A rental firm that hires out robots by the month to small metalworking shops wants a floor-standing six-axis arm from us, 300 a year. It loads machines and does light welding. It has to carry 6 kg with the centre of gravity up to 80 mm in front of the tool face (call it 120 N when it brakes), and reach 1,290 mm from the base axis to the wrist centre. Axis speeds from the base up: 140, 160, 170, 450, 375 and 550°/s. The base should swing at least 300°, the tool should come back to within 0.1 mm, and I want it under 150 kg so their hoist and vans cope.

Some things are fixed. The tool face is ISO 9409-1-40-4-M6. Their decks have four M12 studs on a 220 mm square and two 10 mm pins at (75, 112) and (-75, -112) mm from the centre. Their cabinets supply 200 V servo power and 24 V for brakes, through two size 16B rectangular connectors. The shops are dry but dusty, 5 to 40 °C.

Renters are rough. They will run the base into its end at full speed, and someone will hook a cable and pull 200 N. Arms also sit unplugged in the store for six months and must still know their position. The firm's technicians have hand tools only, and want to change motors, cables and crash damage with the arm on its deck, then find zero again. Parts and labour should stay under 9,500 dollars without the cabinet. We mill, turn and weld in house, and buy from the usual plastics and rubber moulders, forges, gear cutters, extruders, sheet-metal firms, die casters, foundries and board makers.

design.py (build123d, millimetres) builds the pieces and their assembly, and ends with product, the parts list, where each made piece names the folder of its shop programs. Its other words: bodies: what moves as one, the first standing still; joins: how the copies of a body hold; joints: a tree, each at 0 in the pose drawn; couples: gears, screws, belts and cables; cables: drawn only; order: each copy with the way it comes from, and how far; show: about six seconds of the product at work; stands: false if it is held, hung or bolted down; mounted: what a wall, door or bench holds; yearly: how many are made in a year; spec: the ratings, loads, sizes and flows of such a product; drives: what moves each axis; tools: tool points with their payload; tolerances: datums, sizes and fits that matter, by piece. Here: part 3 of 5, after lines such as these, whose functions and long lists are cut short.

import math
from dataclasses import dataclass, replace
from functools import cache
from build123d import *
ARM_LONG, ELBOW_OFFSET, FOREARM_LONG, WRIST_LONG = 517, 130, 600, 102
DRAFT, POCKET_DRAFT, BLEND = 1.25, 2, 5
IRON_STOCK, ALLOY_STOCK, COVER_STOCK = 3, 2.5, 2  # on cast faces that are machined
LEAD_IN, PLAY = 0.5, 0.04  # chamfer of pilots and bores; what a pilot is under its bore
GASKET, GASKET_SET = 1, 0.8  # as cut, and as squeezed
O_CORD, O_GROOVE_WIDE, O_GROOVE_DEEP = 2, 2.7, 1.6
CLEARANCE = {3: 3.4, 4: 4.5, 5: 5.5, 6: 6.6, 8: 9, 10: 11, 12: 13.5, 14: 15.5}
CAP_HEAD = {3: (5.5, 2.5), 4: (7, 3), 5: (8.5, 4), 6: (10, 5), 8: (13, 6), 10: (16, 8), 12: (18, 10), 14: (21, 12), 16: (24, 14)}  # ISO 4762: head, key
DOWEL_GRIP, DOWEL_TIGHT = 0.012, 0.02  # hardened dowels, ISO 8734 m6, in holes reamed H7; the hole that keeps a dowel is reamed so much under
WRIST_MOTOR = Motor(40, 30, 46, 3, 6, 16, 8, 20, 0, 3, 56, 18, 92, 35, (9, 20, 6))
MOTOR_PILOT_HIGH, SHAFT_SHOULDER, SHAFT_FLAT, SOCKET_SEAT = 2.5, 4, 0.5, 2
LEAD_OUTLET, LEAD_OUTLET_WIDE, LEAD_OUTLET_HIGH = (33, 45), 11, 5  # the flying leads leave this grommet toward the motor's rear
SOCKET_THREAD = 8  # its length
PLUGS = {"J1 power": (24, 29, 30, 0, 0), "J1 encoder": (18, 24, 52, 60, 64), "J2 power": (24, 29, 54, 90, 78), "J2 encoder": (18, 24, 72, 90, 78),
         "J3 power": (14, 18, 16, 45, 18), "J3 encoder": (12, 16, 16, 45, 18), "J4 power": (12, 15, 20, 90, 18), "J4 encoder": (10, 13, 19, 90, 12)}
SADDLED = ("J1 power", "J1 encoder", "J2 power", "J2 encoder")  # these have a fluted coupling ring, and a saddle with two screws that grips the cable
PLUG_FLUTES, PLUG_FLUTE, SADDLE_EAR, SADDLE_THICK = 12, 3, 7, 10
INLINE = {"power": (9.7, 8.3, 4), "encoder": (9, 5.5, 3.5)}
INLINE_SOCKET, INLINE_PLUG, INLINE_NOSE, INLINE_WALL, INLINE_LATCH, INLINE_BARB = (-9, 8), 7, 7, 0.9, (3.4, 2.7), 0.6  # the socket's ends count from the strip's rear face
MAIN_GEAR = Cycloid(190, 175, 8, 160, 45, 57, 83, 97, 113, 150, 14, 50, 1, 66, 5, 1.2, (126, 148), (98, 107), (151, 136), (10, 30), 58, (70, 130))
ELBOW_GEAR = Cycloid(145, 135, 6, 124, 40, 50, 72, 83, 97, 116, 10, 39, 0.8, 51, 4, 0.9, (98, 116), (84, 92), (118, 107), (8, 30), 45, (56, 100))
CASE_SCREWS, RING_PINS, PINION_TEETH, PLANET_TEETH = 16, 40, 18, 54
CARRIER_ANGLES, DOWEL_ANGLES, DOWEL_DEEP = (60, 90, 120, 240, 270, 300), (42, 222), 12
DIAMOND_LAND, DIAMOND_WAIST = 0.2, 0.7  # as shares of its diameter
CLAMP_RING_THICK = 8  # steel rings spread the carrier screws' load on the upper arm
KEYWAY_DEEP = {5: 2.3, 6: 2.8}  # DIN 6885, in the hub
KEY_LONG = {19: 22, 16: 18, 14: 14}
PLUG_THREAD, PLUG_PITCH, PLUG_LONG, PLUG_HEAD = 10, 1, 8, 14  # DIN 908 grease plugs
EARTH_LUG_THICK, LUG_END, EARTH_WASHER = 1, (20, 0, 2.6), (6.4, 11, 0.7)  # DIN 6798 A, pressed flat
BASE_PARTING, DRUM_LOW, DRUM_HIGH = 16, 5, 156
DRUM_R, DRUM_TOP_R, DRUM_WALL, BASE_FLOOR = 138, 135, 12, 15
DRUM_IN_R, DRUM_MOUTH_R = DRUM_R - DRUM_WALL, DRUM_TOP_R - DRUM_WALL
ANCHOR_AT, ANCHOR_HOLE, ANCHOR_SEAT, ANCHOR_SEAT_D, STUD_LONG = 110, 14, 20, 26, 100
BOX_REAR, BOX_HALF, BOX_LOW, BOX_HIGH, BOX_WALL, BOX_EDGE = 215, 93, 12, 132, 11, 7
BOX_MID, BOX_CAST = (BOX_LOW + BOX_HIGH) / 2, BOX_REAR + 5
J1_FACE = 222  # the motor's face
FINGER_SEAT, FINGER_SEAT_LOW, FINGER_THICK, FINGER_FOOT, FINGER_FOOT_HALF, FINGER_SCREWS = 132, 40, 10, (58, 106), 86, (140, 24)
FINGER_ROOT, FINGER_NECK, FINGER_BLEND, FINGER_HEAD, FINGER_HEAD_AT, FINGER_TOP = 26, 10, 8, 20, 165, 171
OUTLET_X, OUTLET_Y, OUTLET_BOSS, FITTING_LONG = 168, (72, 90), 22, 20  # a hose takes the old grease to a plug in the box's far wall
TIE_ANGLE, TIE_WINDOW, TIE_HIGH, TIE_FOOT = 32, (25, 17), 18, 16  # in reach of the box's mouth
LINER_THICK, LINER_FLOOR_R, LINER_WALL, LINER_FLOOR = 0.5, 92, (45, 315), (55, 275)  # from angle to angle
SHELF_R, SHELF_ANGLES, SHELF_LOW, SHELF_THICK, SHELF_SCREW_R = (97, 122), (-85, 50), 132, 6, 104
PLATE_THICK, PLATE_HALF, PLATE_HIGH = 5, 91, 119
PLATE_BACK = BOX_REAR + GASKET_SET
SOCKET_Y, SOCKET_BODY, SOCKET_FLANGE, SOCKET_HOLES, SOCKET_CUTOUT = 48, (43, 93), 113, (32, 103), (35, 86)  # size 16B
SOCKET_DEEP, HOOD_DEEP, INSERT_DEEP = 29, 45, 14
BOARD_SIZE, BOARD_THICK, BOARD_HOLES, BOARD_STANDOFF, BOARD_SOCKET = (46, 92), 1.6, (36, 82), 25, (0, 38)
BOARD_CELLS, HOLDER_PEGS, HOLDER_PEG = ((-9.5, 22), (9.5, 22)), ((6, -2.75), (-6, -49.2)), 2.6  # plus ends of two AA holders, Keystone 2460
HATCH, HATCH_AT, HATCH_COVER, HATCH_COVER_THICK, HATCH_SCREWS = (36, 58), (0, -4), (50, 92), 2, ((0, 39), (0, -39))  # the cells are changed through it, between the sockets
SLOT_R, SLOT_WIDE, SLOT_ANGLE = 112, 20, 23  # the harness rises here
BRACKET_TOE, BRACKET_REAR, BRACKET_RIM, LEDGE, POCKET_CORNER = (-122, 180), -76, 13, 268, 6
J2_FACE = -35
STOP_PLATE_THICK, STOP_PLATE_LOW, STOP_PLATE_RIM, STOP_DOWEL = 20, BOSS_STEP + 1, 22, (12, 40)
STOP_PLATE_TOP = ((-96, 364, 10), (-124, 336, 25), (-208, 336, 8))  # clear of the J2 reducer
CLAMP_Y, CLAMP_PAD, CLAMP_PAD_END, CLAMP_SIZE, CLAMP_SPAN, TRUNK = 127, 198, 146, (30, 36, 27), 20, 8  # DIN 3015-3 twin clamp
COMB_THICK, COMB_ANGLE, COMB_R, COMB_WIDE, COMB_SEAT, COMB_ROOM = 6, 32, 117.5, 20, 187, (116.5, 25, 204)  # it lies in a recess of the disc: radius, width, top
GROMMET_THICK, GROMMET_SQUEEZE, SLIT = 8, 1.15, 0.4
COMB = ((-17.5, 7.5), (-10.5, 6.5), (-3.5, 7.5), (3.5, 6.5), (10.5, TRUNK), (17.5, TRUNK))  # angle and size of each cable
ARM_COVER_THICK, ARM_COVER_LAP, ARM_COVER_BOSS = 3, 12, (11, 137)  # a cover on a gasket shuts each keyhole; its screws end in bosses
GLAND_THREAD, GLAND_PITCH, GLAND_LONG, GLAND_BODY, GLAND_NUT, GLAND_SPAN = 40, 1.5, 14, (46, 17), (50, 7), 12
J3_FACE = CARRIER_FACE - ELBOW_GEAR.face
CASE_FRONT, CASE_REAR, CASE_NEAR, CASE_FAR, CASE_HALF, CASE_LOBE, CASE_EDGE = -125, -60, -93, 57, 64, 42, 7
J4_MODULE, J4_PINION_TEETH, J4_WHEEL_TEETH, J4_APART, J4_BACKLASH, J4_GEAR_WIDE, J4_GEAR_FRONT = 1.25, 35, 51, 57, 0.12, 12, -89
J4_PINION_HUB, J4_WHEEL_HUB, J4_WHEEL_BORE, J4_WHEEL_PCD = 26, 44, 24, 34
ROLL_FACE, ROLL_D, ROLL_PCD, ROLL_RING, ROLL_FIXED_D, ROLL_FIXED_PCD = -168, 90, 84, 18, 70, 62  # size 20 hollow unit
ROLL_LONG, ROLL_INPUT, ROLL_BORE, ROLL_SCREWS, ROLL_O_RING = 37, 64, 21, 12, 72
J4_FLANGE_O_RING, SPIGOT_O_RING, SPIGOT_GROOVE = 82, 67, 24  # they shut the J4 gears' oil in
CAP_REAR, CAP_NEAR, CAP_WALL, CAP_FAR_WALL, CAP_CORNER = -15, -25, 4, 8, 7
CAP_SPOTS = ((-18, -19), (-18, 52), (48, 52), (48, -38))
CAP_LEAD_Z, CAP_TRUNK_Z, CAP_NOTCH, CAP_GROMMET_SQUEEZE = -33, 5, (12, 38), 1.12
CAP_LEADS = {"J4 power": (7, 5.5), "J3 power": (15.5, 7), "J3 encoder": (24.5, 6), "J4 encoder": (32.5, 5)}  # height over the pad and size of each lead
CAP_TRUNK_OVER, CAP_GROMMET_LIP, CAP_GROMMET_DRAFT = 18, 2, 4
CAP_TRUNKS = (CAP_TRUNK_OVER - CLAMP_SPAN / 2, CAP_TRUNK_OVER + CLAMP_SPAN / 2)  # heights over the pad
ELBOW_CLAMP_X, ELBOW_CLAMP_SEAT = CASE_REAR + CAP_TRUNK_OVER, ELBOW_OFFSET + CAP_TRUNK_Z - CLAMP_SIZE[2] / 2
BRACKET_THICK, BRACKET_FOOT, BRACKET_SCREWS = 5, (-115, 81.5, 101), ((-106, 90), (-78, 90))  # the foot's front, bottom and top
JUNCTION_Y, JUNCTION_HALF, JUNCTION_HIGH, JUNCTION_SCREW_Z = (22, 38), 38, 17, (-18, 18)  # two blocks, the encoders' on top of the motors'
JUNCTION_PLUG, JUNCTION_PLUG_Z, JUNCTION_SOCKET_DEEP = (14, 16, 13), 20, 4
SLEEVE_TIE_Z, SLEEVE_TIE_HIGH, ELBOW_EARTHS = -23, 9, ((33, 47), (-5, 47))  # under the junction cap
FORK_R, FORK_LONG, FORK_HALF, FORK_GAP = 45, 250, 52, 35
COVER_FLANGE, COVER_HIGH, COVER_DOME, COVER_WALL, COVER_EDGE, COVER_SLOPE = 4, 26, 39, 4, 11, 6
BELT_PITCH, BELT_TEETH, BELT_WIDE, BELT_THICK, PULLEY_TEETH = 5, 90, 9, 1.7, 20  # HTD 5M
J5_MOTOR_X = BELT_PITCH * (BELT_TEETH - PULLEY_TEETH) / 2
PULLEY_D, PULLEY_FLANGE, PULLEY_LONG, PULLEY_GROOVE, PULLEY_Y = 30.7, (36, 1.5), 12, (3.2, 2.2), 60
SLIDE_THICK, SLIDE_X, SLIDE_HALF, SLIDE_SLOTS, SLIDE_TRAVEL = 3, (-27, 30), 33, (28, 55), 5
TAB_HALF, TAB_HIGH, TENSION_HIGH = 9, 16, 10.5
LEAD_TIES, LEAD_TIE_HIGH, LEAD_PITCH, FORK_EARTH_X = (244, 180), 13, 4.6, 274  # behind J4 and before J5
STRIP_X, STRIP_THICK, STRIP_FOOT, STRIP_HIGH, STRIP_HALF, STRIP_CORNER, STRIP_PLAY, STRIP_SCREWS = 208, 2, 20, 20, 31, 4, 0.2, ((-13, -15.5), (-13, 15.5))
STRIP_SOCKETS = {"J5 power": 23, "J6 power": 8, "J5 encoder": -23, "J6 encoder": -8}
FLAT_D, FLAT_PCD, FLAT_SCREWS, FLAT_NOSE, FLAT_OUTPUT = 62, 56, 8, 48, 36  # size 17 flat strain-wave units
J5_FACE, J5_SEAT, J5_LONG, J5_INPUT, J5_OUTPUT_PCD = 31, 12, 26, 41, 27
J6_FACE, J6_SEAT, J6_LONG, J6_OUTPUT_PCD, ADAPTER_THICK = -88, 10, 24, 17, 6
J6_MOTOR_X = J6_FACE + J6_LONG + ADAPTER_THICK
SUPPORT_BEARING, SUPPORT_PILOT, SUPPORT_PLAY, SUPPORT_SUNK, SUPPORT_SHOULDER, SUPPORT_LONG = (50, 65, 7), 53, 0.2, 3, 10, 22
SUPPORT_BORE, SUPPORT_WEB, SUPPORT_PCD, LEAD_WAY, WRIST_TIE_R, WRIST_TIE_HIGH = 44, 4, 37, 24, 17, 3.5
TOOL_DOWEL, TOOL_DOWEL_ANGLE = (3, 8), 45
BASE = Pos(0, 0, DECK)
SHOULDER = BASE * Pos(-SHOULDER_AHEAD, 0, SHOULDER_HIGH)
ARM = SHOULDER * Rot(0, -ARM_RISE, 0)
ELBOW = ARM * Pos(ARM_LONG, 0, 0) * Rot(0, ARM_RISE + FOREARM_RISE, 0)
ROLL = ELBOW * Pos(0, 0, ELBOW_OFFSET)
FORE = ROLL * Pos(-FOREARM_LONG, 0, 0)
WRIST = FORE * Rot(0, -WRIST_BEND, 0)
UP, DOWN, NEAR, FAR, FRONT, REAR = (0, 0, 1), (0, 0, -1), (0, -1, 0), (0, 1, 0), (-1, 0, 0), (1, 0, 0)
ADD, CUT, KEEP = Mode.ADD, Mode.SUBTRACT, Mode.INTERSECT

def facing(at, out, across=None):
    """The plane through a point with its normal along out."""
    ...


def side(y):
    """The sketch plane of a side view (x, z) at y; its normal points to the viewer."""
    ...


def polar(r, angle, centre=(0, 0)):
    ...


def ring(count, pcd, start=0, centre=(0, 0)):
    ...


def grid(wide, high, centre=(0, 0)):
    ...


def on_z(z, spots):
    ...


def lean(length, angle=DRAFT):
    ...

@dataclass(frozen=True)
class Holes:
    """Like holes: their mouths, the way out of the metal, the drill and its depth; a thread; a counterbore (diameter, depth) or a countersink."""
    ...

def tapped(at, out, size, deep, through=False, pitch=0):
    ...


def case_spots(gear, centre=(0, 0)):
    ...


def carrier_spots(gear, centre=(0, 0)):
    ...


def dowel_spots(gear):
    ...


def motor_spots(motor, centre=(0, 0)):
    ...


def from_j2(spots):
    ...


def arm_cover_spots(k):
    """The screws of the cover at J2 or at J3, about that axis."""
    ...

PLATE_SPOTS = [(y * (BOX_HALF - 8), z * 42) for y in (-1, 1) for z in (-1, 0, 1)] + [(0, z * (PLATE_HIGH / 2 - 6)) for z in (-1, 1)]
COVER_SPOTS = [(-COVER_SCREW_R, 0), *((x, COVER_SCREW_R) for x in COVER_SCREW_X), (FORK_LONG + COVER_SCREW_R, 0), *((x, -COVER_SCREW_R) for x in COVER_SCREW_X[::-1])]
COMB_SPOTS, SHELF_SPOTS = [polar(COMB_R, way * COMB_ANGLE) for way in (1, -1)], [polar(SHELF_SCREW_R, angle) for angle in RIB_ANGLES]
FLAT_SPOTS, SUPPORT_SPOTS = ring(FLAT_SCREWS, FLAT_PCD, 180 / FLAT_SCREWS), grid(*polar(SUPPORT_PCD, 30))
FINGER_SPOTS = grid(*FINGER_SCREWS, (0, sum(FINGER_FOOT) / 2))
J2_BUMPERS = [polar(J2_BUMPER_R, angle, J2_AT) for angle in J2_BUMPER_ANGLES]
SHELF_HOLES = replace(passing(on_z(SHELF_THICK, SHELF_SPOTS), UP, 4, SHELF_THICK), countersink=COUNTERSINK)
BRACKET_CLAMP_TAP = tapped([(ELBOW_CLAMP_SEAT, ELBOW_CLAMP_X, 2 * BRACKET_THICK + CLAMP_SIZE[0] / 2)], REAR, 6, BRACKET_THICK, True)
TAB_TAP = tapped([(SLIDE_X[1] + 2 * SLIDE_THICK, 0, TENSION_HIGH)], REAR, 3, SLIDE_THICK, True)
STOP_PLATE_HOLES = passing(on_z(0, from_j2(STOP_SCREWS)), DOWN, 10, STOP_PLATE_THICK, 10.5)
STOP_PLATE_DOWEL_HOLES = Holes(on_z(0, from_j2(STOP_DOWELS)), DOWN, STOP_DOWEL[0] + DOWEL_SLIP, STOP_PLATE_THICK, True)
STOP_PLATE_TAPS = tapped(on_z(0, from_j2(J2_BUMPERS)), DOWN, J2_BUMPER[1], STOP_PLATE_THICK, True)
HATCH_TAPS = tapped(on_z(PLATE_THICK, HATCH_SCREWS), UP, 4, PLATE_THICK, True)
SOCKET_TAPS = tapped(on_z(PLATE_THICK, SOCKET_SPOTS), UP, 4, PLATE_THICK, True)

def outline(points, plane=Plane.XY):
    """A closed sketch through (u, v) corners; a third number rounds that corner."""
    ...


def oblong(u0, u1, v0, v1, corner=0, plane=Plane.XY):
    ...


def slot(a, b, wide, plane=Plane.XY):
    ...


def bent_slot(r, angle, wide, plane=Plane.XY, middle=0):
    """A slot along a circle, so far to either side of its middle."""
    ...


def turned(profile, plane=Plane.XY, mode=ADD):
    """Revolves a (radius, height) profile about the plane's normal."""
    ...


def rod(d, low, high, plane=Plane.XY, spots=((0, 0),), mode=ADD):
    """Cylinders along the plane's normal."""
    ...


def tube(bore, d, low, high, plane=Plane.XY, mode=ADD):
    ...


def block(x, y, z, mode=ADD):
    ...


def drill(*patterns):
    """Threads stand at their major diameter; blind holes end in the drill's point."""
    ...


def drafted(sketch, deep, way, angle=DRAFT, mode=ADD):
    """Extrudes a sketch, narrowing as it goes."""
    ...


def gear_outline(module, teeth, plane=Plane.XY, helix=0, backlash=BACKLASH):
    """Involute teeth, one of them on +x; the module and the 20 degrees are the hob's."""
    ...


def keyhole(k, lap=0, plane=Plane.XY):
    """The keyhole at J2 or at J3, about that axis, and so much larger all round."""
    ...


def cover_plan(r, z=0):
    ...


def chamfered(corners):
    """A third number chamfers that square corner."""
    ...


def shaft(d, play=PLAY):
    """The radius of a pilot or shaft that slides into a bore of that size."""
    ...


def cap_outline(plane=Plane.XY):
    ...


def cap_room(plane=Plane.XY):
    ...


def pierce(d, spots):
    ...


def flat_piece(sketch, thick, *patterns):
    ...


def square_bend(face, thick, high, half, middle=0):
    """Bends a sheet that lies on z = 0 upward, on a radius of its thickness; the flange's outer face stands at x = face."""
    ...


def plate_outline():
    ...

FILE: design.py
def hatch():
    return oblong(HATCH_AT[0] - HATCH[0] / 2, HATCH_AT[0] + HATCH[0] / 2, HATCH_AT[1] - HATCH[1] / 2, HATCH_AT[1] + HATCH[1] / 2, 3)


def connector_plate_blank():
    with BuildSketch() as blank:
        add(plate_outline())
        with Locations((-SOCKET_Y, 0), (SOCKET_Y, 0)):
            RectangleRounded(*SOCKET_CUTOUT, 3, mode=CUT)
        add(hatch(), mode=CUT)
        pierce(CLEARANCE[4], PLATE_SPOTS)
        pierce(4.2, grid(*BOARD_HOLES))
    return blank.sketch


def make_connector_plate():
    return flat_piece(connector_plate_blank(), PLATE_THICK, SOCKET_TAPS, HATCH_TAPS)


def battery_cover_blank():
    """Shuts the hatch of the backup cells"""
    with BuildSketch() as blank:
        RectangleRounded(*HATCH_COVER, 5)
        pierce(CLEARANCE[4], HATCH_SCREWS)
    return blank.sketch


def make_battery_cover():
    return flat_piece(battery_cover_blank(), HATCH_COVER_THICK)


def battery_gasket_blank():
    with BuildSketch() as blank:
        add(battery_cover_blank())
        add(hatch(), mode=CUT)
    return blank.sketch


def make_battery_gasket():
    return flat_piece(battery_gasket_blank(), GASKET)


def plate_gasket_blank():
    with BuildSketch() as blank:
        add(plate_outline())
        RectangleRounded(2 * (BOX_HALF - BOX_WALL - 2), BOX_HIGH - BOX_LOW - 2 * BOX_WALL, 8, mode=CUT)
        pierce(CLEARANCE[4], PLATE_SPOTS)
    return blank.sketch


def make_plate_gasket():
    return flat_piece(plate_gasket_blank(), GASKET)


def cover_gasket_blank():
    with BuildSketch() as blank:
        add(cover_plan(FORK_R - 0.3))
        add(cover_plan(COVER_DOME - COVER_WALL + 1), mode=CUT)
        pierce(CLEARANCE[3], COVER_SPOTS)
    return blank.sketch


def make_cover_gasket():
    return flat_piece(cover_gasket_blank(), GASKET)


def cap_gasket_blank():
    with BuildSketch() as blank:
        add(cap_outline())
        add(cap_room(), mode=CUT)
        pierce(CLEARANCE[4], CAP_SPOTS)
    return blank.sketch


def make_cap_gasket():
    return flat_piece(cap_gasket_blank(), GASKET)


def clamp_ring_blank(gear):
    """Lies under the carrier screws' heads, and covers the dowel's hole"""
    with BuildSketch() as blank:
        Circle(gear.clamp_ring[1] / 2)
        pierce(gear.clamp_ring[0], [(0, 0)])
        pierce(CLEARANCE[gear.carrier_screw], carrier_spots(gear))
    return blank.sketch


def make_j2_clamp_ring():
    return flat_piece(clamp_ring_blank(MAIN_GEAR), CLAMP_RING_THICK)


def make_j3_clamp_ring():
    return flat_piece(clamp_ring_blank(ELBOW_GEAR), CLAMP_RING_THICK)


def stop_plate_blank():
    (rear, high), (front, _) = J2_BUMPERS
    end = [(rear + STOP_PLATE_RIM, high + way * (STOP_PLATE_RIM + 2), STOP_PLATE_RIM - 2) for way in (-1, 1)]
    return outline(from_j2([(front - STOP_PLATE_RIM - 6, STOP_PLATE_LOW, 8), (BRACKET_REAR, STOP_PLATE_LOW, 10), *end, *STOP_PLATE_TOP]))


def make_stop_plate():
    """Carries the J2 bumpers; built about the J2 axis, with z = 0 toward the arm"""
    return flat_piece(stop_plate_blank(), STOP_PLATE_THICK, STOP_PLATE_HOLES, STOP_PLATE_DOWEL_HOLES, STOP_PLATE_TAPS)


def j1_stop_blank():
    """The finger tapers so that it yields along its whole length."""
    low, high = FINGER_FOOT
    half = [(FINGER_FOOT_HALF, low, BLEND), (FINGER_FOOT_HALF, high, BLEND), (FINGER_ROOT / 2, high, FINGER_BLEND), (FINGER_NECK / 2, FINGER_HEAD_AT)]
    with BuildSketch() as blank:
        add(outline(half + [(-x, z, *r) for x, z, *r in half[::-1]]))
        with Locations((0, FINGER_HEAD_AT)):
            Circle(FINGER_HEAD / 2)
        fillet(blank.vertices().filter_by_position(Axis.Y, FINGER_HEAD_AT - FINGER_HEAD, FINGER_HEAD_AT - 1), FINGER_BLEND)
        add(oblong(-FINGER_HEAD, FINGER_HEAD, FINGER_TOP, FINGER_TOP + FINGER_HEAD), mode=CUT)
        pierce(CLEARANCE[10], FINGER_SPOTS)
    return blank.sketch


def make_j1_stop():
    """Takes up a blow by bending; its y is the height over the feet"""
    return flat_piece(j1_stop_blank(), FINGER_THICK)


def arm_cover_blank(k):
    """Shuts a keyhole of the upper arm, and carries the trunks' gland"""
    with BuildSketch() as blank:
        add(keyhole(k, ARM_COVER_LAP))
        pierce(GLAND_THREAD + 0.4, [(0, 0)])
        pierce(CLEARANCE[4], arm_cover_spots(k))
    return blank.sketch


def make_j2_cover():
    return flat_piece(arm_cover_blank(0), ARM_COVER_THICK)


def make_j3_cover():
    return flat_piece(arm_cover_blank(1), ARM_COVER_THICK)


def arm_gasket_blank(k):
    with BuildSketch() as blank:
        add(arm_cover_blank(k))
        add(keyhole(k), mode=CUT)
    return blank.sketch


def make_j2_gasket():
    return flat_piece(arm_gasket_blank(0), GASKET)


def make_j3_gasket():
    return flat_piece(arm_gasket_blank(1), GASKET)


def clamp_bracket_blank(tab_end):
    (front, low, top), (left, right) = BRACKET_FOOT, (ELBOW_CLAMP_X + way * CLAMP_SIZE[1] / 2 for way in (-1, 1))
    with BuildSketch() as blank:
        add(outline([(low, front, BLEND), (top, front, BLEND), (top, left, BLEND), (tab_end, left), (tab_end, right), (top, right, BLEND), (low, ELBOW_CLAMP_X, BLEND)]))
        pierce(CLEARANCE[6], [(z, x) for x, z in BRACKET_SCREWS])
    return blank.sketch


def make_clamp_bracket():
    """Carries the trunks' clamp on the elbow; its x and y lie along the elbow's z and x"""
    t = BRACKET_THICK
    with BuildPart() as bracket:
        extrude(clamp_bracket_blank(ELBOW_CLAMP_SEAT - 2 * t), t, dir=UP)
        square_bend(ELBOW_CLAMP_SEAT, t, 2 * t + CLAMP_SIZE[0], CLAMP_SIZE[1] / 2, ELBOW_CLAMP_X)
        drill(BRACKET_CLAMP_TAP)
    return bracket.part


def strip_windows(x, plane=Plane.XY):
    """The cut-outs for the four sockets, in a row at x."""
    with BuildSketch(plane) as windows:
        for name, y in STRIP_SOCKETS.items():
            wide, high, _ = INLINE[name.split()[1]]
            with Locations((x, y)):
                Rectangle(high + STRIP_PLAY, wide + STRIP_PLAY)
    return windows.sketch


def socket_strip_blank(end):
    with BuildSketch() as blank:
        add(outline([(-STRIP_FOOT, -STRIP_HALF, STRIP_CORNER), (end, -STRIP_HALF), (end, STRIP_HALF), (-STRIP_FOOT, STRIP_HALF, STRIP_CORNER)]))
        pierce(CLEARANCE[4], STRIP_SCREWS)
    return blank.sketch


def make_socket_strip():
    """Holds the sockets of the wrist motors"""
    t = STRIP_THICK
    with BuildPart() as strip:
        extrude(socket_strip_blank(-2 * t), t, dir=UP)
        square_bend(0, t, STRIP_HIGH, STRIP_HALF)
        fillet(strip.edges().filter_by(Axis.X).group_by(Axis.Z)[-1], STRIP_CORNER)
        extrude(strip_windows(LEAD_TIE_HIGH, facing((0, 0, 0), FRONT, UP)), t, mode=CUT)
    return strip.part


def loop_shelf_blank():
    """Carries the upper run of the J1 loop when J1 turns back"""
    first, last = SHELF_ANGLES
    return bent_slot(sum(SHELF_R) / 2, (last - first) / 2, SHELF_R[1] - SHELF_R[0], middle=(first + last) / 2)


def make_loop_shelf():
    return flat_piece(loop_shelf_blank(), SHELF_THICK, SHELF_HOLES)


def harness_comb_blank():
    """Holds the grommet down and turns the six cables with the turret; its slots are open, so it goes on over a finished harness"""
    with BuildSketch() as blank:
        add(bent_slot(COMB_R, COMB_ANGLE, COMB_WIDE))
        pierce(CLEARANCE[5], COMB_SPOTS)
        for angle, d in COMB:
            add(slot(polar(SLOT_R - COMB_WIDE, angle), polar(SLOT_R, angle), d + 0.4), mode=CUT)
    return blank.sketch


def make_harness_comb():
    return flat_piece(harness_comb_blank(), COMB_THICK)


def slit_hole(d, at, edge):
    """A cable's hole in a grommet, with the slit that it is pushed in by."""
    pierce(d, [at])
    add(slot(at, edge, SLIT), mode=CUT)


def harness_grommet_blank():
    """Grips the cables where they leave the turret, and keeps dust out of the base"""
    with BuildSketch() as blank:
        add(bent_slot(SLOT_R, SLOT_ANGLE, SLOT_WIDE * GROMMET_SQUEEZE))
        for angle, d in COMB:
            slit_hole(d, polar(SLOT_R, angle), polar(SLOT_R + SLOT_WIDE, angle))
    return blank.sketch


def make_harness_grommet():
    return flat_piece(harness_grommet_blank(), GROMMET_THICK)


def cap_grommet_blank():
    """Grips the J3 and J4 leads in their notch of the junction cap, whose sealing face is at x = 0"""
    wide, high = CAP_NOTCH
    with BuildSketch() as blank:
        add(oblong(0, high + SLIT, -wide * CAP_GROMMET_SQUEEZE / 2, wide * CAP_GROMMET_SQUEEZE / 2))
        for over, d in CAP_LEADS.values():
            slit_hole(d, (over - GASKET_SET, 0), (over - GASKET_SET, wide))
    return blank.sketch


def make_cap_grommet():
    return flat_piece(cap_grommet_blank(), CAP_WALL)


def motor_slide_blank(tab_end):
    front, rear = SLIDE_X[0], SLIDE_X[1] - SLIDE_THICK
    with BuildSketch() as blank:
        add(outline([(front, -SLIDE_HALF, 3), (rear, -SLIDE_HALF, 3), (rear, -TAB_HALF, 1.5), (tab_end, -TAB_HALF), (tab_end, TAB_HALF), (rear, TAB_HALF, 1.5), (rear, SLIDE_HALF, 3), (front, SLIDE_HALF, 3)]))
        pierce(WRIST_MOTOR.pilot + 0.3, [(0, 0)])
        pierce(CLEARANCE[3], motor_spots(WRIST_MOTOR))
        with Locations(*grid(*SLIDE_SLOTS)):
            SlotCenterToCenter(SLIDE_TRAVEL, CLEARANCE[4], mode=CUT)
    return blank.sketch


def make_motor_slide():
    """Carries the J5 motor; its tab takes the tension bolt"""
    t, start = SLIDE_THICK, SLIDE_X[1]
    with BuildPart() as slide:
        extrude(motor_slide_blank(start), t, dir=UP)
        square_bend(start + 2 * t, t, TAB_HIGH, TAB_HALF)
        drill(TAB_TAP)
    return slide.part


def make_battery_board():
    """Two lithium cells keep the encoders' turn counts while the cabinet is off"""
    with BuildSketch() as blank:
        Rectangle(*BOARD_SIZE)
        pierce(3.2, grid(*BOARD_HOLES))
        pierce(HOLDER_PEG, [(x + u, y + v) for x, y in BOARD_CELLS for u, v in HOLDER_PEGS])
    return flat_piece(blank.sketch, BOARD_THICK)


# ---------------------------------------------------------------- Moulded
def trunk_grommet_body():
    (wide, high), wall, lip = CAP_NOTCH, CAP_FAR_WALL / 2, CAP_GROMMET_LIP
    top = wide / 2 + lip + 1
    half = [(wall + lip, 0), (wall + lip - lean(top, CAP_GROMMET_DRAFT), top, 0.5), (wall, top, 0.5), (wall, wide * CAP_GROMMET_SQUEEZE / 2)]
    with BuildPart() as body:
        extrude(outline(half + [(-y, z, *r) for y, z, *r in half[::-1]], Plane.YZ), high + SLIT, dir=REAR)
    return body.part


def make_trunk_grommet():
    """One of two halves that close round the trunks; their lips hold the junction cap's wall between them"""
    with BuildPart() as grommet:
        add(trunk_grommet_body())
        rod(TRUNK, -CAP_FAR_WALL, CAP_FAR_WALL, side(0), [(over - GASKET_SET, 0) for over in CAP_TRUNKS], CUT)
    return grommet.part


# ---------------------------------------------------------------- Bought: fasteners and seals
def hexagon(across, low, high, mode=ADD):
    with BuildSketch(Plane.XY.offset(low)) as sketch:
        RegularPolygon(across / 2, 6, major_radius=False)
    extrude(sketch.sketch, high - low, dir=UP, mode=mode)


def shank(d, long):
    tip = min(0.12 * d, 0.6)
    return [(0, -long), (d / 2 - tip, -long), (d / 2, tip - long), (d / 2, 0)]


@cache
def cap_screw(d, long):
    head, key = CAP_HEAD[d]
    with BuildPart() as screw:
        turned([*shank(d, long), (head / 2, 0), (head / 2, 0.9 * d), (head / 2 - 0.1 * d, d), (0, d)])
        hexagon(key, 0.45 * d, d, CUT)
    return screw.part


@cache
def headless(d, long, key=0):
    with BuildPart() as screw:
        turned([*shank(d, long), (0, 0)])
        if key:
            hexagon(key, -0.5 * d, 0, CUT)
    return screw.part


@cache
def bush(bore, d, long):
    """Washers, spacers, bumpers, the felt ring and the spiral ring; a washer's teeth, a bumper's sleeve and the ring's turns are drawn in one with it"""
    with BuildPart() as part:
        tube(bore, d, 0, long)
    return part.part


@cache
def countersunk_screw(d, long):
    """ISO 10642."""
    with BuildPart() as screw:
        turned([*shank(d, long)[:-1], (d / 2, -0.62 * d), (1.12 * d, 0), (0, 0)])
        hexagon(0.625 * d, -0.45 * d, 0, CUT)
    return screw.part


@cache
def dowel(d, long):
    r, tip = (d + DOWEL_GRIP) / 2, min(0.1 * d, 1)
    with BuildPart() as pin:
        turned(chamfered([(0, 0), (r, 0, tip), (r, long, tip), (0, long)]))
    return pin.part


@cache
def diamond_pin(d, long):
    """A round shank that is pressed into the carrier, and a head that keeps two lands, toward +y and -y."""
    shank_r, head_r, tip = (d + DOWEL_GRIP) / 2, shaft(d), min(0.1 * d, 1)
    land, waist = DIAMOND_LAND * d / 2, DIAMOND_WAIST * d / 2
    crest = math.sqrt(head_r ** 2 - land ** 2)
    with BuildPart() as pin:
        turned(chamfered([(0, 0), (shank_r, 0, tip), (shank_r, DOWEL_DEEP), (head_r, DOWEL_DEEP), (head_r, long, tip), (0, long)]))
        for way in (1, -1):
            relief = [(land, crest), (waist, 0), (land, -crest), (d, -crest), (d, crest)]
            extrude(outline([(way * x, y) for x, y in relief], Plane.XY.offset(DOWEL_DEEP)), long - DOWEL_DEEP, dir=UP, mode=CUT)
    return pin.part


def make_anchor_stud():
    with BuildPart() as stud:
        turned(chamfered([(0, -STUD_LONG), (6, -STUD_LONG), (6, 0, 1), (0, 0)]))
    return stud.part


def make_anchor_nut():
    with BuildPart() as nut:
        hexagon(18, 0, 10.8)
        turned([(6, 0), (9, 0), (10.5, 1), (10.5, 9.8), (9, 10.8), (6, 10.8)], mode=KEEP)
    return nut.part


@cache
def o_ring(bore):
    with BuildPart() as seal:
        Torus((bore + O_CORD) / 2, O_CORD / 2)
    return seal.part


def o_groove(bore, face, into):
    tube(bore + O_CORD - O_GROOVE_WIDE, bore + O_CORD + O_GROOVE_WIDE, face, face + into * O_GROOVE_DEEP, mode=CUT)


def o_seat(face, into):
    return Pos(0, 0, face + into * (O_GROOVE_DEEP - O_CORD / 2))


def make_grease_plug():
    with BuildPart() as plug:
        turned([*shank(PLUG_THREAD, PLUG_LONG), (PLUG_HEAD / 2, 0), (PLUG_HEAD / 2, 3), (0, 3)])
        hexagon(5, -2, 3, CUT)
    return plug.part


def make_drain_fitting():
    """A push-in fitting for an 8 mm hose."""
    with BuildPart() as fitting:
        turned([*shank(PLUG_THREAD, PLUG_LONG), (6.5, 0), (6.5, FITTING_LONG), (0, FITTING_LONG)])
        hexagon(13, 0, 6)
        rod(6, -PLUG_LONG, FITTING_LONG, mode=CUT)
    return fitting.part


def make_lifting_eye():
    """DIN 580 M10."""
    with BuildPart() as eye:
        turned([*shank(10, 17), (12.5, 0), (12.5, 3), (7, 8), (0, 8)])
        with Locations(facing((0, 0, 23), NEAR)):
            Torus(17.5, 5)
    return eye.part


def make_hoist_ring():
    """Turns and tips into the pull; its screw, body and bail are drawn in one"""
    with BuildPart() as hoist:
        turned([*shank(10, 20), (16, 0), (16, 15), (8, 15), (8, 21), (0, 21)])
        with Locations(facing((0, 0, 23), NEAR)):
            Torus(17.5, 4.5)
    return hoist.part


def make_prop_label():
    """Warns that a link drops when its motor, which holds the brake, comes out"""
    return flat_piece(oblong(-17, 17, -7, 7, 2), 0.5)


def lip_seal(bore, d, wide):
    with BuildPart() as seal:
        turned([(d / 2, 0), (d / 2, wide), (bore / 2 + 1, wide), (bore / 2 - 0.25, wide / 4), (bore / 2 + 1.2, wide / 4), (bore / 2 + 2, wide - 1.2), (d / 2 - 1.2, wide - 1.2), (d / 2 - 1.2, 0)])
    return seal.part


@cache
def race(bore, d, wide):
    """A rolling bearing, or one of its rings."""
    with BuildPart() as bearing:
        turned(chamfered([(bore / 2, 0, 0.4), (d / 2, 0, 0.4), (d / 2, wide, 0.4), (bore / 2, wide, 0.4)]))
    return bearing.part


def support_bearing_rings():
    """The balls, which hold one ring in the other, are drawn as a bead on the inner ring"""
    bore, d, wide = SUPPORT_BEARING
    with BuildPart() as inner:
        add(race(bore, bore + 4, wide))
        tube(bore + 2, d - 4, 2, wide - 2)
    with BuildPart() as outer:
        add(race(bore + 4.1, d, wide))
        tube(bore + 2, d - 3.9, 1.95, wide - 1.95, mode=CUT)
    return inner.part, outer.part


def key_middle(motor):
    return SHAFT_SHOULDER + 3 + KEY_LONG[motor.shaft] / 2


def key_floor(motor):
    return motor.shaft / 2 + KEYWAY_DEEP[motor.key] - 0.3 - motor.key


@cache
def shaft_key(motor):
    """DIN 6885 A, as it lies in the motor's shaft."""
    reach = (KEY_LONG[motor.shaft] - motor.key) / 2
    with BuildPart() as key:
        extrude(slot((0, key_middle(motor) - reach), (0, key_middle(motor) + reach), motor.key - 0.02, Plane.YZ.offset(key_floor(motor))), motor.key, dir=REAR)
    return key.part


# ---------------------------------------------------------------- Bought: servo motors
def motor_section(motor, z):
    a, n = motor.frame / 2, motor.notch
    quarter = [(a, -n, 1.5), (a, n, 1.5), (n, n, motor.frame / 20)]
    return outline([(u * c - v * s, u * s + v * c, r) for c, s in ((1, 0), (0, 1), (-1, 0), (0, -1)) for u, v, r in quarter], Plane.XY.offset(z))


def socket_plane(motor, which):
    return facing((motor.frame / 2 + SOCKET_SEAT, 0, -motor.sockets[which][1]), REAR)


def motor_socket(motor, which, deep):
    thread, plane = motor.sockets[which][0], socket_plane(motor, which)
    extrude(oblong(-thread / 2 - 2, thread / 2 + 2, -thread / 2 - 2, thread / 2 + 2, 2, plane), deep, dir=FRONT)
    rod(thread, 0, SOCKET_THREAD, plane)


def bearing_heights(motor):
    return -SHAFT_SHOULDER - motor.bearing[2], -motor.stator_long


def motor_stator(motor):
    a, (front, rear), (journal, outside, wide) = motor.frame / 2, bearing_heights(motor), motor.bearing
    with BuildPart() as stator:
        extrude(oblong(-a, a, -a, a), motor.flange, dir=DOWN)
        rod(motor.pcd + 2 * motor.screw + (4 if motor.o_ring else 0), -motor.flange, 0, mode=KEEP)
        extrude(motor_section(motor, -motor.flange), motor.stator_long - motor.flange, dir=DOWN)
        turned(chamfered([(0, 0), (shaft(motor.pilot), 0), (shaft(motor.pilot), MOTOR_PILOT_HIGH, LEAD_IN), (0, MOTOR_PILOT_HIGH)]))
        rod(journal + 0.2, rear, MOTOR_PILOT_HIGH, mode=CUT)
        rod(outside, rear, front + wide, mode=CUT)
        rod(0.55 * motor.frame + 1, rear + wide + 1, front - 1, mode=CUT)
        for low in (front - 2 - wide / 2, rear + wide + 2):  # room for the end windings
            tube(0.6 * motor.frame, 0.82 * motor.frame, low, low + wide / 2, mode=CUT)
        rod(CLEARANCE[motor.screw] if motor.o_ring else motor.screw, -motor.flange, 0, spots=motor_spots(motor), mode=CUT)
        if motor.sockets:
            motor_socket(motor, 0, SOCKET_SEAT)
        else:
            half, top = LEAD_OUTLET_WIDE / 2, a + LEAD_OUTLET_HIGH
            extrude(outline([(a, -half), (top, -half, 2), (top, half, 2), (a, half)], Plane.XY.offset(-LEAD_OUTLET[0])), LEAD_OUTLET[1] - LEAD_OUTLET[0], dir=DOWN)
        if motor.o_ring:
            o_groove(motor.o_ring, 0, -1)
    return stator.part


def motor_brake(motor):
    top = -motor.stator_long
    with BuildPart() as brake:
        extrude(motor_section(motor, top), motor.brake_long, dir=DOWN)
        chamfer(brake.edges().group_by(Axis.Z)[-1], 0.6)
        rod(motor.bearing[0] + 1, top - motor.brake_long, top, mode=CUT)
        rod(0.7 * motor.frame + 1, top - 5.2, top - 1.8, mode=CUT)
        tube(0.45 * motor.frame, 0.7 * motor.frame, top - motor.brake_long + 3, top - 8, mode=CUT)  # the coil's room
    return brake.part


def motor_encoder(motor):
    top, r = -motor.stator_long - motor.brake_long, motor.cap / 2
    with BuildPart() as encoder:
        turned([(0, -motor.long), (r - 1, -motor.long, r / 8), (r, top), (0, top)])
        if motor.sockets:
            motor_socket(motor, 1, motor.frame / 2 + SOCKET_SEAT - r + 6)
        rod(motor.cap - 8, 3 - motor.long, top, mode=CUT)
        rod(motor.cap - 7, top - 9.6, top - 8)  # its board
    return encoder.part


def motor_rotor(motor):
    (front, rear), (journal, _, wide) = bearing_heights(motor), motor.bearing
    end, pack, disc, j = rear - motor.brake_long - 6, 0.275 * motor.frame, 0.35 * motor.frame, shaft(journal)
    with BuildPart() as rotor:
        turned([(0, end), (motor.cap / 3, end), (motor.cap / 3, end + 1), (j, end + 1), (j, rear - 5), (disc, rear - 5), (disc, rear - 2), (j, rear - 2), (j, rear + wide + 0.05), (j + 1.5, rear + wide + 0.05),
                (j + 1.5, rear + wide + 3), (pack, rear + wide + 3), (pack, front - 3), (j + 1.5, front - 3), (j + 1.5, front - 0.05), (j, front - 0.05), (j, SHAFT_SHOULDER if motor.key else MOTOR_PILOT_HIGH),
                (motor.shaft / 2 - 0.01, SHAFT_SHOULDER if motor.key else MOTOR_PILOT_HIGH), (motor.shaft / 2 - 0.01, motor.shaft_long - LEAD_IN), (motor.shaft / 2 - LEAD_IN, motor.shaft_long), (0, motor.shaft_long)])
        if motor.key:
            reach = (KEY_LONG[motor.shaft] - motor.key) / 2
            extrude(slot((0, key_middle(motor) - reach), (0, key_middle(motor) + reach), motor.key, Plane.YZ.offset(key_floor(motor))), motor.key, dir=REAR, mode=CUT)
            drill(shaft_tap(motor))
        else:
            block((motor.shaft / 2 - SHAFT_FLAT, 10), (-5, 5), (SHAFT_SHOULDER, motor.shaft_long), CUT)
    return rotor.part


def shaft_tap(motor):
    return tapped([(0, 0, motor.shaft_long)], UP, motor.end_screw, 11)


@cache
def motor_parts(motor):
    return motor_stator(motor), motor_brake(motor), motor_encoder(motor), motor_rotor(motor), race(*motor.bearing)


def plug_exit(name):
    """Where the cable leaves a plug, and which way."""
    _, _, run, angle, leg = PLUGS[name]
    way = Vector(math.sin(math.radians(angle)), 0, math.cos(math.radians(angle)))
    return Vector(0, 0, run) + way * leg, way


def saddle_taps(name):
    d, (end, way) = PLUGS[name][1], plug_exit(name)
    middle, across = end - way * SADDLE_EAR / 2 + Vector(NEAR) * SADDLE_THICK / 2, way.cross(Vector(FAR))
    return tapped([tuple(middle + across * reach) for reach in (d / 2 + 2, -d / 2 - 2)], NEAR, 3, SADDLE_THICK, True)


def round_plug(name):
    thread, d, run, angle, leg = PLUGS[name]
    (end, way), nut = plug_exit(name), SOCKET_THREAD + 3
    with BuildPart() as plug:
        turned(chamfered([(0, 0), (d / 2, 0, 0.8), (d / 2, nut, 0.8), (0, nut)]))
        rod(0.84 * d, 0, run)
        if angle:
            with Locations((0, 0, run)):
                Sphere(0.45 * d)
            rod(0.8 * d, -leg, 0, Plane(end, z_dir=way))
        rod(0.92 * d, -min(0.45 * d, leg / 2 or d), 0, Plane(end, z_dir=way))
        if name in SADDLED:
            rod(PLUG_FLUTE, 0, nut, spots=ring(PLUG_FLUTES, d + PLUG_FLUTE / 3), mode=CUT)
            extrude(slot(*[(x, z) for x, _, z in saddle_taps(name).at], SADDLE_EAR, side(0)), SADDLE_THICK / 2, both=True)
            drill(saddle_taps(name))
        rod(thread, 0, SOCKET_THREAD, mode=CUT)
    return plug.part


@cache
def inline_socket(kind):
    """On a wrist motor's lead. It goes through the strip mouth first, up to its collar, and a barb on each side wall springs out behind."""
    (wide, high, _), (back, mouth) = INLINE[kind], INLINE_SOCKET
    with BuildPart() as socket:
        block((-wide / 2, wide / 2), (-high / 2, high / 2), (back, mouth))
        block((-wide / 2 - 1, wide / 2 + 1), (-high / 2, high / 2), (-STRIP_THICK - 1.5, -STRIP_THICK))
        extrude(outline([(-wide / 2 - INLINE_BARB, 0), (wide / 2 + INLINE_BARB, 0), (wide / 2, 3), (-wide / 2, 3)], side(0)), 1.5, both=True)
        block((INLINE_WALL - wide / 2, wide / 2 - INLINE_WALL), (INLINE_WALL - high / 2, high / 2 - INLINE_WALL), (-STRIP_THICK, mouth), CUT)
        extrude(outline([(high / 2, mouth - 3), (high / 2 + 1, mouth - 3), (high / 2, mouth)], Plane.YZ), 1, both=True)  # the latch's catch
    return socket.part


@cache
def inline_plug(kind):
    """On the wrist harness; its keys and contacts are left out"""
    (wide, high, _), mouth, (latch_wide, latch_high) = INLINE[kind], INLINE_SOCKET[1], INLINE_LATCH
    latch = [(0, 3), (0, 5), (latch_high, INLINE_PLUG), (latch_high, -5), (1.2, -5), (0.2, -3.1), (1.5, -3.1), (1.5, 3)]
    with BuildPart() as plug:
        block((-wide / 2, wide / 2), (-high / 2, high / 2), (mouth, mouth + INLINE_PLUG))
        block((INLINE_WALL - wide / 2, wide / 2 - INLINE_WALL), (INLINE_WALL - high / 2, high / 2 - INLINE_WALL), (mouth - INLINE_NOSE, mouth))
        extrude(outline([(high / 2 + y, mouth + z) for y, z in latch], Plane.YZ), latch_wide / 2, both=True)
    return plug.part


# ---------------------------------------------------------------- Bought: cycloidal reducers
def crank_radius(gear):
    return gear.module * (PINION_TEETH + PLANET_TEETH) / 2


def crank_journal(gear):
    return round(0.3 * gear.pin_r)


def disc_thick(gear):
    return (gear.front - gear.seat - 5) / 2


def disc_heights(gear):
    return gear.seat + 1, gear.seat + 2 + disc_thick(gear)


def main_bearing_heights(gear):
    return gear.back, gear.front - 2


def post_spots(gear):
    return [polar(gear.carrier_r - 4, angle) for angle in CARRIER_ANGLES]


def carrier_taps(gear):
    deep = 1.5 * gear.carrier_screw + 4.5
    return replace(tapped(on_z(gear.face, carrier_spots(gear)), UP, gear.carrier_screw, deep), depth=deep + 1)


def cycloid_case(gear):
    outer, pilot, flange, bore = gear.bearing[1] / 2, shaft(gear.pilot), gear.flange / 2, gear.pin_r + 0.2
    with BuildPart() as case:
        turned(chamfered([(outer, gear.back), (pilot, gear.back, 0.4), (pilot, gear.seat), (flange, gear.seat, LEAD_IN), (flange, gear.front, LEAD_IN), (pilot, gear.front), (pilot, gear.nose, LEAD_IN),
                          (outer, gear.nose), (outer, gear.front - 2), (bore, gear.front - 2), (bore, gear.seat), (outer, gear.seat)]))
        rod(gear.pin, gear.seat + 0.5, gear.front - 2.5, spots=ring(RING_PINS, 2 * gear.pin_r))
        rod(CLEARANCE[gear.screw], gear.seat, gear.front, spots=case_spots(gear), mode=CUT)
        o_groove(gear.o_rings[0], gear.back, 1)
    return case.part


def cycloid_carrier(gear):
    inner, face, cranks = shaft(gear.bearing[0]), shaft(gear.carrier), ring(2, 2 * crank_radius(gear))
    with BuildPart() as carrier:
        turned([(0, gear.back - 2), (inner + 3, gear.back - 2), (inner + 3, gear.back - 0.05), (inner, gear.back - 0.05), (inner, gear.seat), (0, gear.seat)])
        rod(gear.pin_r / 4, gear.seat, gear.front - 2, spots=post_spots(gear))
        shoulder = gear.front - 2 + gear.seat - gear.back + 0.05
        turned(chamfered([(0, gear.front - 2), (inner, gear.front - 2), (inner, shoulder), (inner + 3, shoulder), (inner + 3, gear.nose + 1), (face, gear.nose + 1), (face, gear.face, LEAD_IN), (0, gear.face)]))
        rod(gear.module * (PINION_TEETH + 2) + 4, 0, gear.face, mode=CUT)
        rod(crank_journal(gear) + 0.06, gear.back, gear.face, spots=cranks, mode=CUT)
        rod(gear.module * (PLANET_TEETH + 2) + 2, gear.gear[0] - 0.1, gear.face, spots=cranks, mode=CUT)
        o_groove(gear.o_rings[1], gear.face, -1)
        drill(carrier_taps(gear))
        rod(gear.dowel[0], gear.face - DOWEL_DEEP, gear.face, spots=dowel_spots(gear), mode=CUT)
    return carrier.part


def cycloid_crank(gear):
    """A crankshaft with its two eccentrics and its planet wheel."""
    with BuildPart() as crank:
        rod(crank_journal(gear), gear.back + 0.1, gear.gear[0])
        for low, way in zip(disc_heights(gear), (1, -1)):
            rod(crank_journal(gear) + 4, low - 0.05, low + disc_thick(gear) + 0.05, spots=[(way * gear.throw, 0)])
        extrude(gear_outline(gear.module, PLANET_TEETH, Plane.XY.offset(gear.gear[0]).rotated((0, 0, 180 / PLANET_TEETH))), gear.gear[1] - gear.gear[0], dir=UP)
    return crank.part


def cycloid_disc(gear):
    """One lobe fewer than the case has pins."""
    def flank(lobe, u):
        t = (2 * math.pi * (lobe + u) - 0.7 * math.sin(2 * math.pi * u)) / (RING_PINS - 1)
        pin, throw = gear.pin_r * complex(math.cos(t), math.sin(t)), gear.throw * complex(math.cos(RING_PINS * t), math.sin(RING_PINS * t))
        normal = pin - RING_PINS * throw
        point = pin - throw - normal / abs(normal) * (gear.pin / 2 + 0.12)
        return point.real, point.imag

    with BuildPart() as disc:
        with BuildSketch():
            with BuildLine():
                for lobe in range(RING_PINS - 1):
                    Spline(*[flank(lobe, k / 12) for k in range(13)])
            make_face()
            pierce(gear.module * (PINION_TEETH + 2) + 2 * gear.throw + 2, [(0, 0)])
            pierce(crank_journal(gear) + 4.08, ring(2, 2 * crank_radius(gear)))
            pierce(gear.pin_r / 4 + 2 * gear.throw + 0.6, post_spots(gear))
        extrude(amount=disc_thick(gear), dir=UP)
    return disc.part


def seal_height(gear):
    return gear.front - 1.5 + gear.seat - gear.back


@cache
def cycloid_parts(gear):
    seal = lip_seal(gear.bearing[0] + 6, gear.bearing[1], gear.nose - seal_height(gear))
    return cycloid_case(gear), cycloid_carrier(gear), cycloid_crank(gear), cycloid_disc(gear), race(*gear.bearing, gear.seat - gear.back), seal


# ---------------------------------------------------------------- Bought: strain-wave reducers, the output face at z = 0, the input toward +z
ROLL_FIXED_TAPS = tapped(on_z(ROLL_LONG, ring(ROLL_SCREWS, ROLL_FIXED_PCD, 15)), UP, 3, 8)

ROLL_INPUT_TAPS = tapped(on_z(ROLL_INPUT, ring(4, J4_WHEEL_PCD, 45)), UP, 3, 8, True)
J5_OUTPUT_TAPS = tapped(on_z(0, ring(6, J5_OUTPUT_PCD)), DOWN, 4, 8, True)
J6_OUTPUT_TAPS = tapped(on_z(0, ring(4, J6_OUTPUT_PCD)), DOWN, 4, 8, True)
J6_DOWEL_HOLE = Holes(on_z(0, [polar(J6_OUTPUT_PCD / 2, 180 - TOOL_DOWEL_ANGLE)]), DOWN, TOOL_DOWEL[0], TOOL_DOWEL[1] / 2, True)
J6_WAVE_TAP = tapped([(7.5, 0, J6_LONG - 2)], REAR, 3, 4.5, True)


def make_j4_flexspline():
    with BuildPart() as output:
        turned(chamfered([(23, 0), (shaft(ROLL_D), 0, LEAD_IN), (shaft(ROLL_D), ROLL_RING), (37, ROLL_RING), (37, 17.05), (39.03, 17.05), (39.03, 8.95), (37, 8.95), (37, 8), (25.3, 8), (25.3, 31), (24.5, 31), (24.5, 8), (23, 8)]))
        rod(CLEARANCE[3], 0, ROLL_RING, spots=ring(ROLL_SCREWS, ROLL_PCD, 15), mode=CUT)
        o_groove(ROLL_O_RING, 0, 1)
    return output.part


def make_j4_circular_spline():
    with BuildPart() as fixed:
        turned(chamfered([(27, 9), (32, 9), (32, ROLL_RING + 0.5), (shaft(ROLL_FIXED_D), ROLL_RING + 0.5), (shaft(ROLL_FIXED_D), ROLL_LONG, LEAD_IN), (15.03, ROLL_LONG), (15.03, 31.2), (25.4, 31.2), (25.4, 21), (27, 21)]))
        tube(SPIGOT_O_RING, ROLL_FIXED_D, SPIGOT_GROOVE, SPIGOT_GROOVE + O_GROOVE_WIDE, mode=CUT)
        drill(ROLL_FIXED_TAPS)
    return fixed.part


def make_j4_wave_generator():
    hub = J4_WHEEL_HUB / 2 - 1
    with BuildPart() as wave:
        turned([(ROLL_BORE / 2, 8), (15, 8), (15, 22), (24.45, 22), (24.45, 31), (15, 31), (15, ROLL_LONG + 0.2), (16, ROLL_LONG + 0.2), (16, ROLL_LONG + 2), (15, ROLL_LONG + 2), (15, ROLL_INPUT - 8), (hub, ROLL_INPUT - 8),
                (hub, ROLL_INPUT), (shaft(J4_WHEEL_BORE), ROLL_INPUT), (shaft(J4_WHEEL_BORE), ROLL_INPUT + 3), (ROLL_BORE / 2, ROLL_INPUT + 3)])
        drill(ROLL_INPUT_TAPS)
    return wave.part


def flat_flexspline(bore, *holes):
    with BuildPart() as output:
        turned(chamfered([(bore / 2, 0), (shaft(FLAT_OUTPUT), 0, LEAD_IN), (shaft(FLAT_OUTPUT), 10.05), (21.2, 10.05), (21.2, 21), (20.5, 21), (20.5, 11), (bore / 2, 11)]))
        drill(*holes)
    return output.part


def flat_circular_spline(seat_at, long, closed):
    """The case; a closed one carries the input shaft's bearing."""
    back = [(12, long), (12, long + 2.5), (4.03, long + 2.5), (4.03, 27.05), (8.05, 27.05), (8.05, 22.95), (4.03, 22.95), (4.03, 21.5), (21.3, 21.5)] if closed else [(21.3, long)]
    with BuildPart() as case:
        turned(chamfered([(18.2, seat_at - 8), (FLAT_NOSE / 2, seat_at - 8, LEAD_IN), (FLAT_NOSE / 2, seat_at), (shaft(FLAT_D), seat_at, LEAD_IN), (shaft(FLAT_D), long), *back, (21.3, 10), (22, 10), (22, seat_at - 6), (18.2, seat_at - 6)]))
        rod(CLEARANCE[3], seat_at, long, spots=FLAT_SPOTS, mode=CUT)
    return case.part


def make_j5_wave_generator():
    r = WRIST_MOTOR.shaft / 2
    with BuildPart() as wave:
        turned(chamfered([(0, 14), (20.45, 14), (20.45, 21), (r - 0.01, 21), (r - 0.01, 23), (8, 23), (8, 27), (r - 0.01, 27), (r - 0.01, J5_INPUT, LEAD_IN), (0, J5_INPUT)]))
        block((r - SHAFT_FLAT, 10), (-5, 5), (J5_LONG + 3, J5_INPUT), CUT)
    return wave.part


def make_j6_wave_generator():
    with BuildPart() as wave:
        turned([(WRIST_MOTOR.shaft / 2, 13), (20.45, 13), (20.45, 19.5), (7.5, 19.5), (7.5, J6_LONG + 3), (WRIST_MOTOR.shaft / 2, J6_LONG + 3)])
        drill(J6_WAVE_TAP)
    return wave.part


def make_belt():
    """Its back, without the teeth"""
    with BuildPart() as belt:
        extrude(slot((0, 0), (J5_MOTOR_X, 0), PULLEY_D + 2 * BELT_THICK), BELT_WIDE, dir=UP)
        extrude(slot((0, 0), (J5_MOTOR_X, 0), PULLEY_D), BELT_WIDE, dir=UP, mode=CUT)
    return belt.part


# ---------------------------------------------------------------- Bought: connectors and cable fittings
def make_base_socket():
    """A size 16B bulkhead housing with its insert."""
    wide, long = SOCKET_BODY
    with BuildPart() as socket:
        extrude(oblong(-wide / 2, wide / 2, -SOCKET_FLANGE / 2, SOCKET_FLANGE / 2, 5), 5, dir=UP)
        extrude(oblong(-wide / 2, wide / 2, -long / 2, long / 2, 5), SOCKET_DEEP, dir=UP)
        block((-16.5, 16.5), (-39, 39), (-INSERT_DEEP, 0))
        rod(CLEARANCE[4], 0, 5, spots=grid(*SOCKET_HOLES), mode=CUT)
    return socket.part


def make_hood():
    wide, long = SOCKET_BODY
    with BuildPart() as hood:
        drafted(oblong(-wide / 2, wide / 2, -long / 2, long / 2, 8), HOOD_DEEP, UP, 2)
        fillet(hood.edges().group_by(Axis.Z)[-1], 5)
        rod(6, -wide / 2 - 3, wide / 2 + 3, Plane.YZ, [(-24, 8), (24, 8)])
    return hood.part


def make_hood_lever():
    """One side of a locking lever, drawn shut over the hood's peg and without its pivot"""
    with BuildPart() as lever:
        extrude(slot((0, -8), (0, 8), 13, Plane.YZ), 2, dir=REAR)
        rod(6, 0, 2, Plane.YZ, [(0, 8)], CUT)
    return lever.part


def gland(across, long):
    with BuildPart() as body:
        hexagon(across, 0, 3.5)
        rod(0.8 * across, 3.5, 5.5)
        turned([(0, 5.5), (0.55 * across, 5.5), (0.55 * across, long - 6), (0.4 * across, long), (0, long)])
    return body.part


def make_trunk_gland():
    """Its two halves and its slit insert, which grips both trunks, are drawn in one"""
    across, high = GLAND_BODY
    with BuildPart() as body:
        turned([*shank(GLAND_THREAD, GLAND_LONG), (across / 2 - 1, 0), (across / 2 - 1, high, 3), (0, high)])
        hexagon(across, 0, high / 2)
        rod(GLAND_THREAD - 6, -GLAND_LONG, 0, mode=CUT)
        rod(TRUNK, 0, high, spots=ring(2, GLAND_SPAN, 90), mode=CUT)
    return body.part


def make_gland_nut():
    with BuildPart() as nut:
        hexagon(GLAND_NUT[0], 0, GLAND_NUT[1])
        rod(GLAND_THREAD, 0, GLAND_NUT[1], mode=CUT)
    return nut.part


def make_twin_clamp():
    """DIN 3015-3, for the two trunk cables."""
    with BuildPart() as clamp:
        Box(*CLAMP_SIZE, align=(Align.CENTER, Align.CENTER, Align.MIN))
        chamfer(clamp.edges().filter_by(Axis.Z), 6)
        rod(TRUNK, -20, 20, Plane.YZ, [(way * CLAMP_SPAN / 2, CLAMP_SIZE[2] / 2) for way in (1, -1)], CUT)
        rod(CLEARANCE[6], 0, CLAMP_SIZE[2], mode=CUT)
    return clamp.part


def tie_loop(window, plane):
    """A cable tie, drawn shut round its cables."""
    wide, high = window[0] / 2, window[1] / 2
    extrude(oblong(-wide - 1.5, wide + 1.5, -high - 1.5, high + 1.5, 3.5, plane), 3, both=True)
    extrude(oblong(-wide, wide, -high, high, 2, plane), 3, both=True, mode=CUT)


def tie_mount(window, high, screw):
    """A screw-down mount with its tie, for cables that run along the wall."""
    with BuildPart() as tie:
        block((-7, 7), (-TIE_FOOT, 7), (0, 3))
        block((-4, 4), (-TIE_FOOT, 6 - TIE_FOOT), (0, high))
        tie_loop(window, facing((0, 3 - TIE_FOOT, high), FAR))
        rod(CLEARANCE[screw], 0, 3, mode=CUT)
    return tie.part


def make_sleeve_tie():
    """An upright mount with its tie, which holds the wrist harness still where it leaves the J4 sleeve."""
    with BuildPart() as tie:
        block((-5, 5), (-6, 7), (0, 3))
        block((-4, 4), (5, 8), (0, SLEEVE_TIE_HIGH))
        block((-4, 4), (5, -SLEEVE_TIE_Z), (SLEEVE_TIE_HIGH - 3, SLEEVE_TIE_HIGH))
        tie_loop((2 * LEAD_PITCH, 2 * LEAD_PITCH), facing((0, -SLEEVE_TIE_Z, SLEEVE_TIE_HIGH), UP))
        rod(CLEARANCE[4], 0, 3, mode=CUT)
    return tie.part


def make_wrist_tie():
    """A low mount with its tie, which turns the J6 leads with the wrist."""
    with BuildPart() as tie:
        block((-3.5, 3.5), (-4, WRIST_TIE_R - LEAD_PITCH - 0.3), (0, 3))
        tie_loop((LEAD_PITCH, 2 * LEAD_PITCH), facing((0, WRIST_TIE_R, WRIST_TIE_HIGH), UP))
        rod(CLEARANCE[3], 0, 3, mode=CUT)
    return tie.part


def make_loop_liner():
    """Slippery film on the floor and the wall that the J1 loop rolls on."""
    foot, top = BASE_FLOOR + BLEND, DRUM_HIGH - 1
    wall = lambda z: DRUM_IN_R - (DRUM_IN_R - DRUM_MOUTH_R) * (z - BASE_FLOOR) / (DRUM_HIGH + IRON_STOCK + 1 - BASE_FLOOR)
    floor = [(LINER_FLOOR_R, BASE_FLOOR), (DRUM_IN_R - BLEND, BASE_FLOOR), (wall(foot), foot), (wall(foot) - LINER_THICK, foot), (DRUM_IN_R - BLEND, BASE_FLOOR + LINER_THICK), (LINER_FLOOR_R, BASE_FLOOR + LINER_THICK)]
    side_wall = [(wall(foot), foot), (wall(top), top), (wall(top) - LINER_THICK, top), (wall(foot) - LINER_THICK, foot)]
    with BuildPart() as liner:
        for profile, (first, last) in ((floor, LINER_FLOOR), (side_wall, LINER_WALL)):
            revolve(outline(profile, Plane.XZ.rotated((0, 0, first))), Axis.Z, last - first)
    return liner.part


def make_earth_lug():
    with BuildPart() as lug:
        tube(6.4, 12, 0, EARTH_LUG_THICK)
        block((5, LUG_END[0]), (-2.5, 2.5), (0, EARTH_LUG_THICK))
        rod(5, 12, LUG_END[0], Plane.YZ, [LUG_END[1:]])
    return lug.part


def make_junction_block():
    """Potted onto the end of a trunk: it branches to the leads of J3 and J4, and to a socket for the wrist harness."""
    _, wide, high = JUNCTION_PLUG
    with BuildPart() as junction:
        block(JUNCTION_Y, (-JUNCTION_HALF, JUNCTION_HALF), (-JUNCTION_HIGH / 2, JUNCTION_HIGH / 2))
        block((JUNCTION_Y[0], JUNCTION_Y[0] + JUNCTION_SOCKET_DEEP), (JUNCTION_PLUG_Z - wide / 2 + 2, JUNCTION_PLUG_Z + wide / 2 - 2), (2 - high / 2, high / 2 - 2), CUT)
        rod(CLEARANCE[4], -JUNCTION_HIGH / 2, JUNCTION_HIGH / 2, spots=[(sum(JUNCTION_Y) / 2, z) for z in JUNCTION_SCREW_Z], mode=CUT)
    return junction.part


def make_junction_plug():
    long, wide, high = JUNCTION_PLUG
    with BuildPart() as plug:
        block((-long, 0), (-wide / 2, wide / 2), (-high / 2, high / 2))
        chamfer(plug.edges().filter_by(Axis.X), 1)
        block((0, JUNCTION_SOCKET_DEEP), (2 - wide / 2, wide / 2 - 2), (2 - high / 2, high / 2 - 2))
    return plug.part


# ---------------------------------------------------------------- Where things stand
def at(frame, point, out, across=None):
    return frame * facing(point, out, across).location


def heads(frame, holes, above=0, out=None):
    """The places of the screws of a hole pattern, their heads so far above its mouths."""
    return [at(frame, Vector(point) + Vector(out or holes.out) * above, out or holes.out) for point in holes.at]


def around(frame, spots, z, out=UP):
    return [at(frame, point, out) for point in on_z(z, spots)]


# A drive's frame: the motor's face at z = 0, z toward the output
J1_CASE = J1_HOLD = at(BASE, (0, 0, J1_FACE), DOWN)
J2_CASE, J2_HOLD = at(SHOULDER, (0, J2_FACE, 0), FAR), at(ARM, (0, J2_FACE, 0), FAR)
J3_CASE, J3_HOLD = at(ELBOW, (0, J3_FACE, 0), FAR, DOWN), at(ARM, (ARM_LONG, J3_FACE, 0), FAR)
J4_MOTOR = at(ROLL, (CASE_REAR, -J4_APART, 0), FRONT, DOWN)
J4_ROTOR = at(ROLL, (CASE_REAR, -J4_APART, 0), FRONT)
J4_UNIT = at(ROLL, (ROLL_FACE, 0, 0), REAR)
J5_MOTOR = at(FORE, (J5_MOTOR_X, FORK_HALF, 0), FAR)
J5_STATOR = J5_MOTOR * Rot(0, 0, 180)
J5_UNIT, J5_OUTPUT = at(FORE, (0, J5_FACE, 0), FAR), at(WRIST, (0, J5_FACE, 0), FAR)
J6_MOTOR = at(WRIST, (J6_MOTOR_X, 0, 0), FRONT, NEAR)
J6_UNIT, TOOL = at(WRIST, (J6_FACE, 0, 0), REAR, NEAR), at(WRIST, (J6_FACE, 0, 0), FRONT)
PLATE = at(BASE, (PLATE_BACK, 0, BOX_MID), REAR)
SOCKETS = [PLATE * Pos(y, 0, PLATE_THICK) for y in (-SOCKET_Y, SOCKET_Y)]
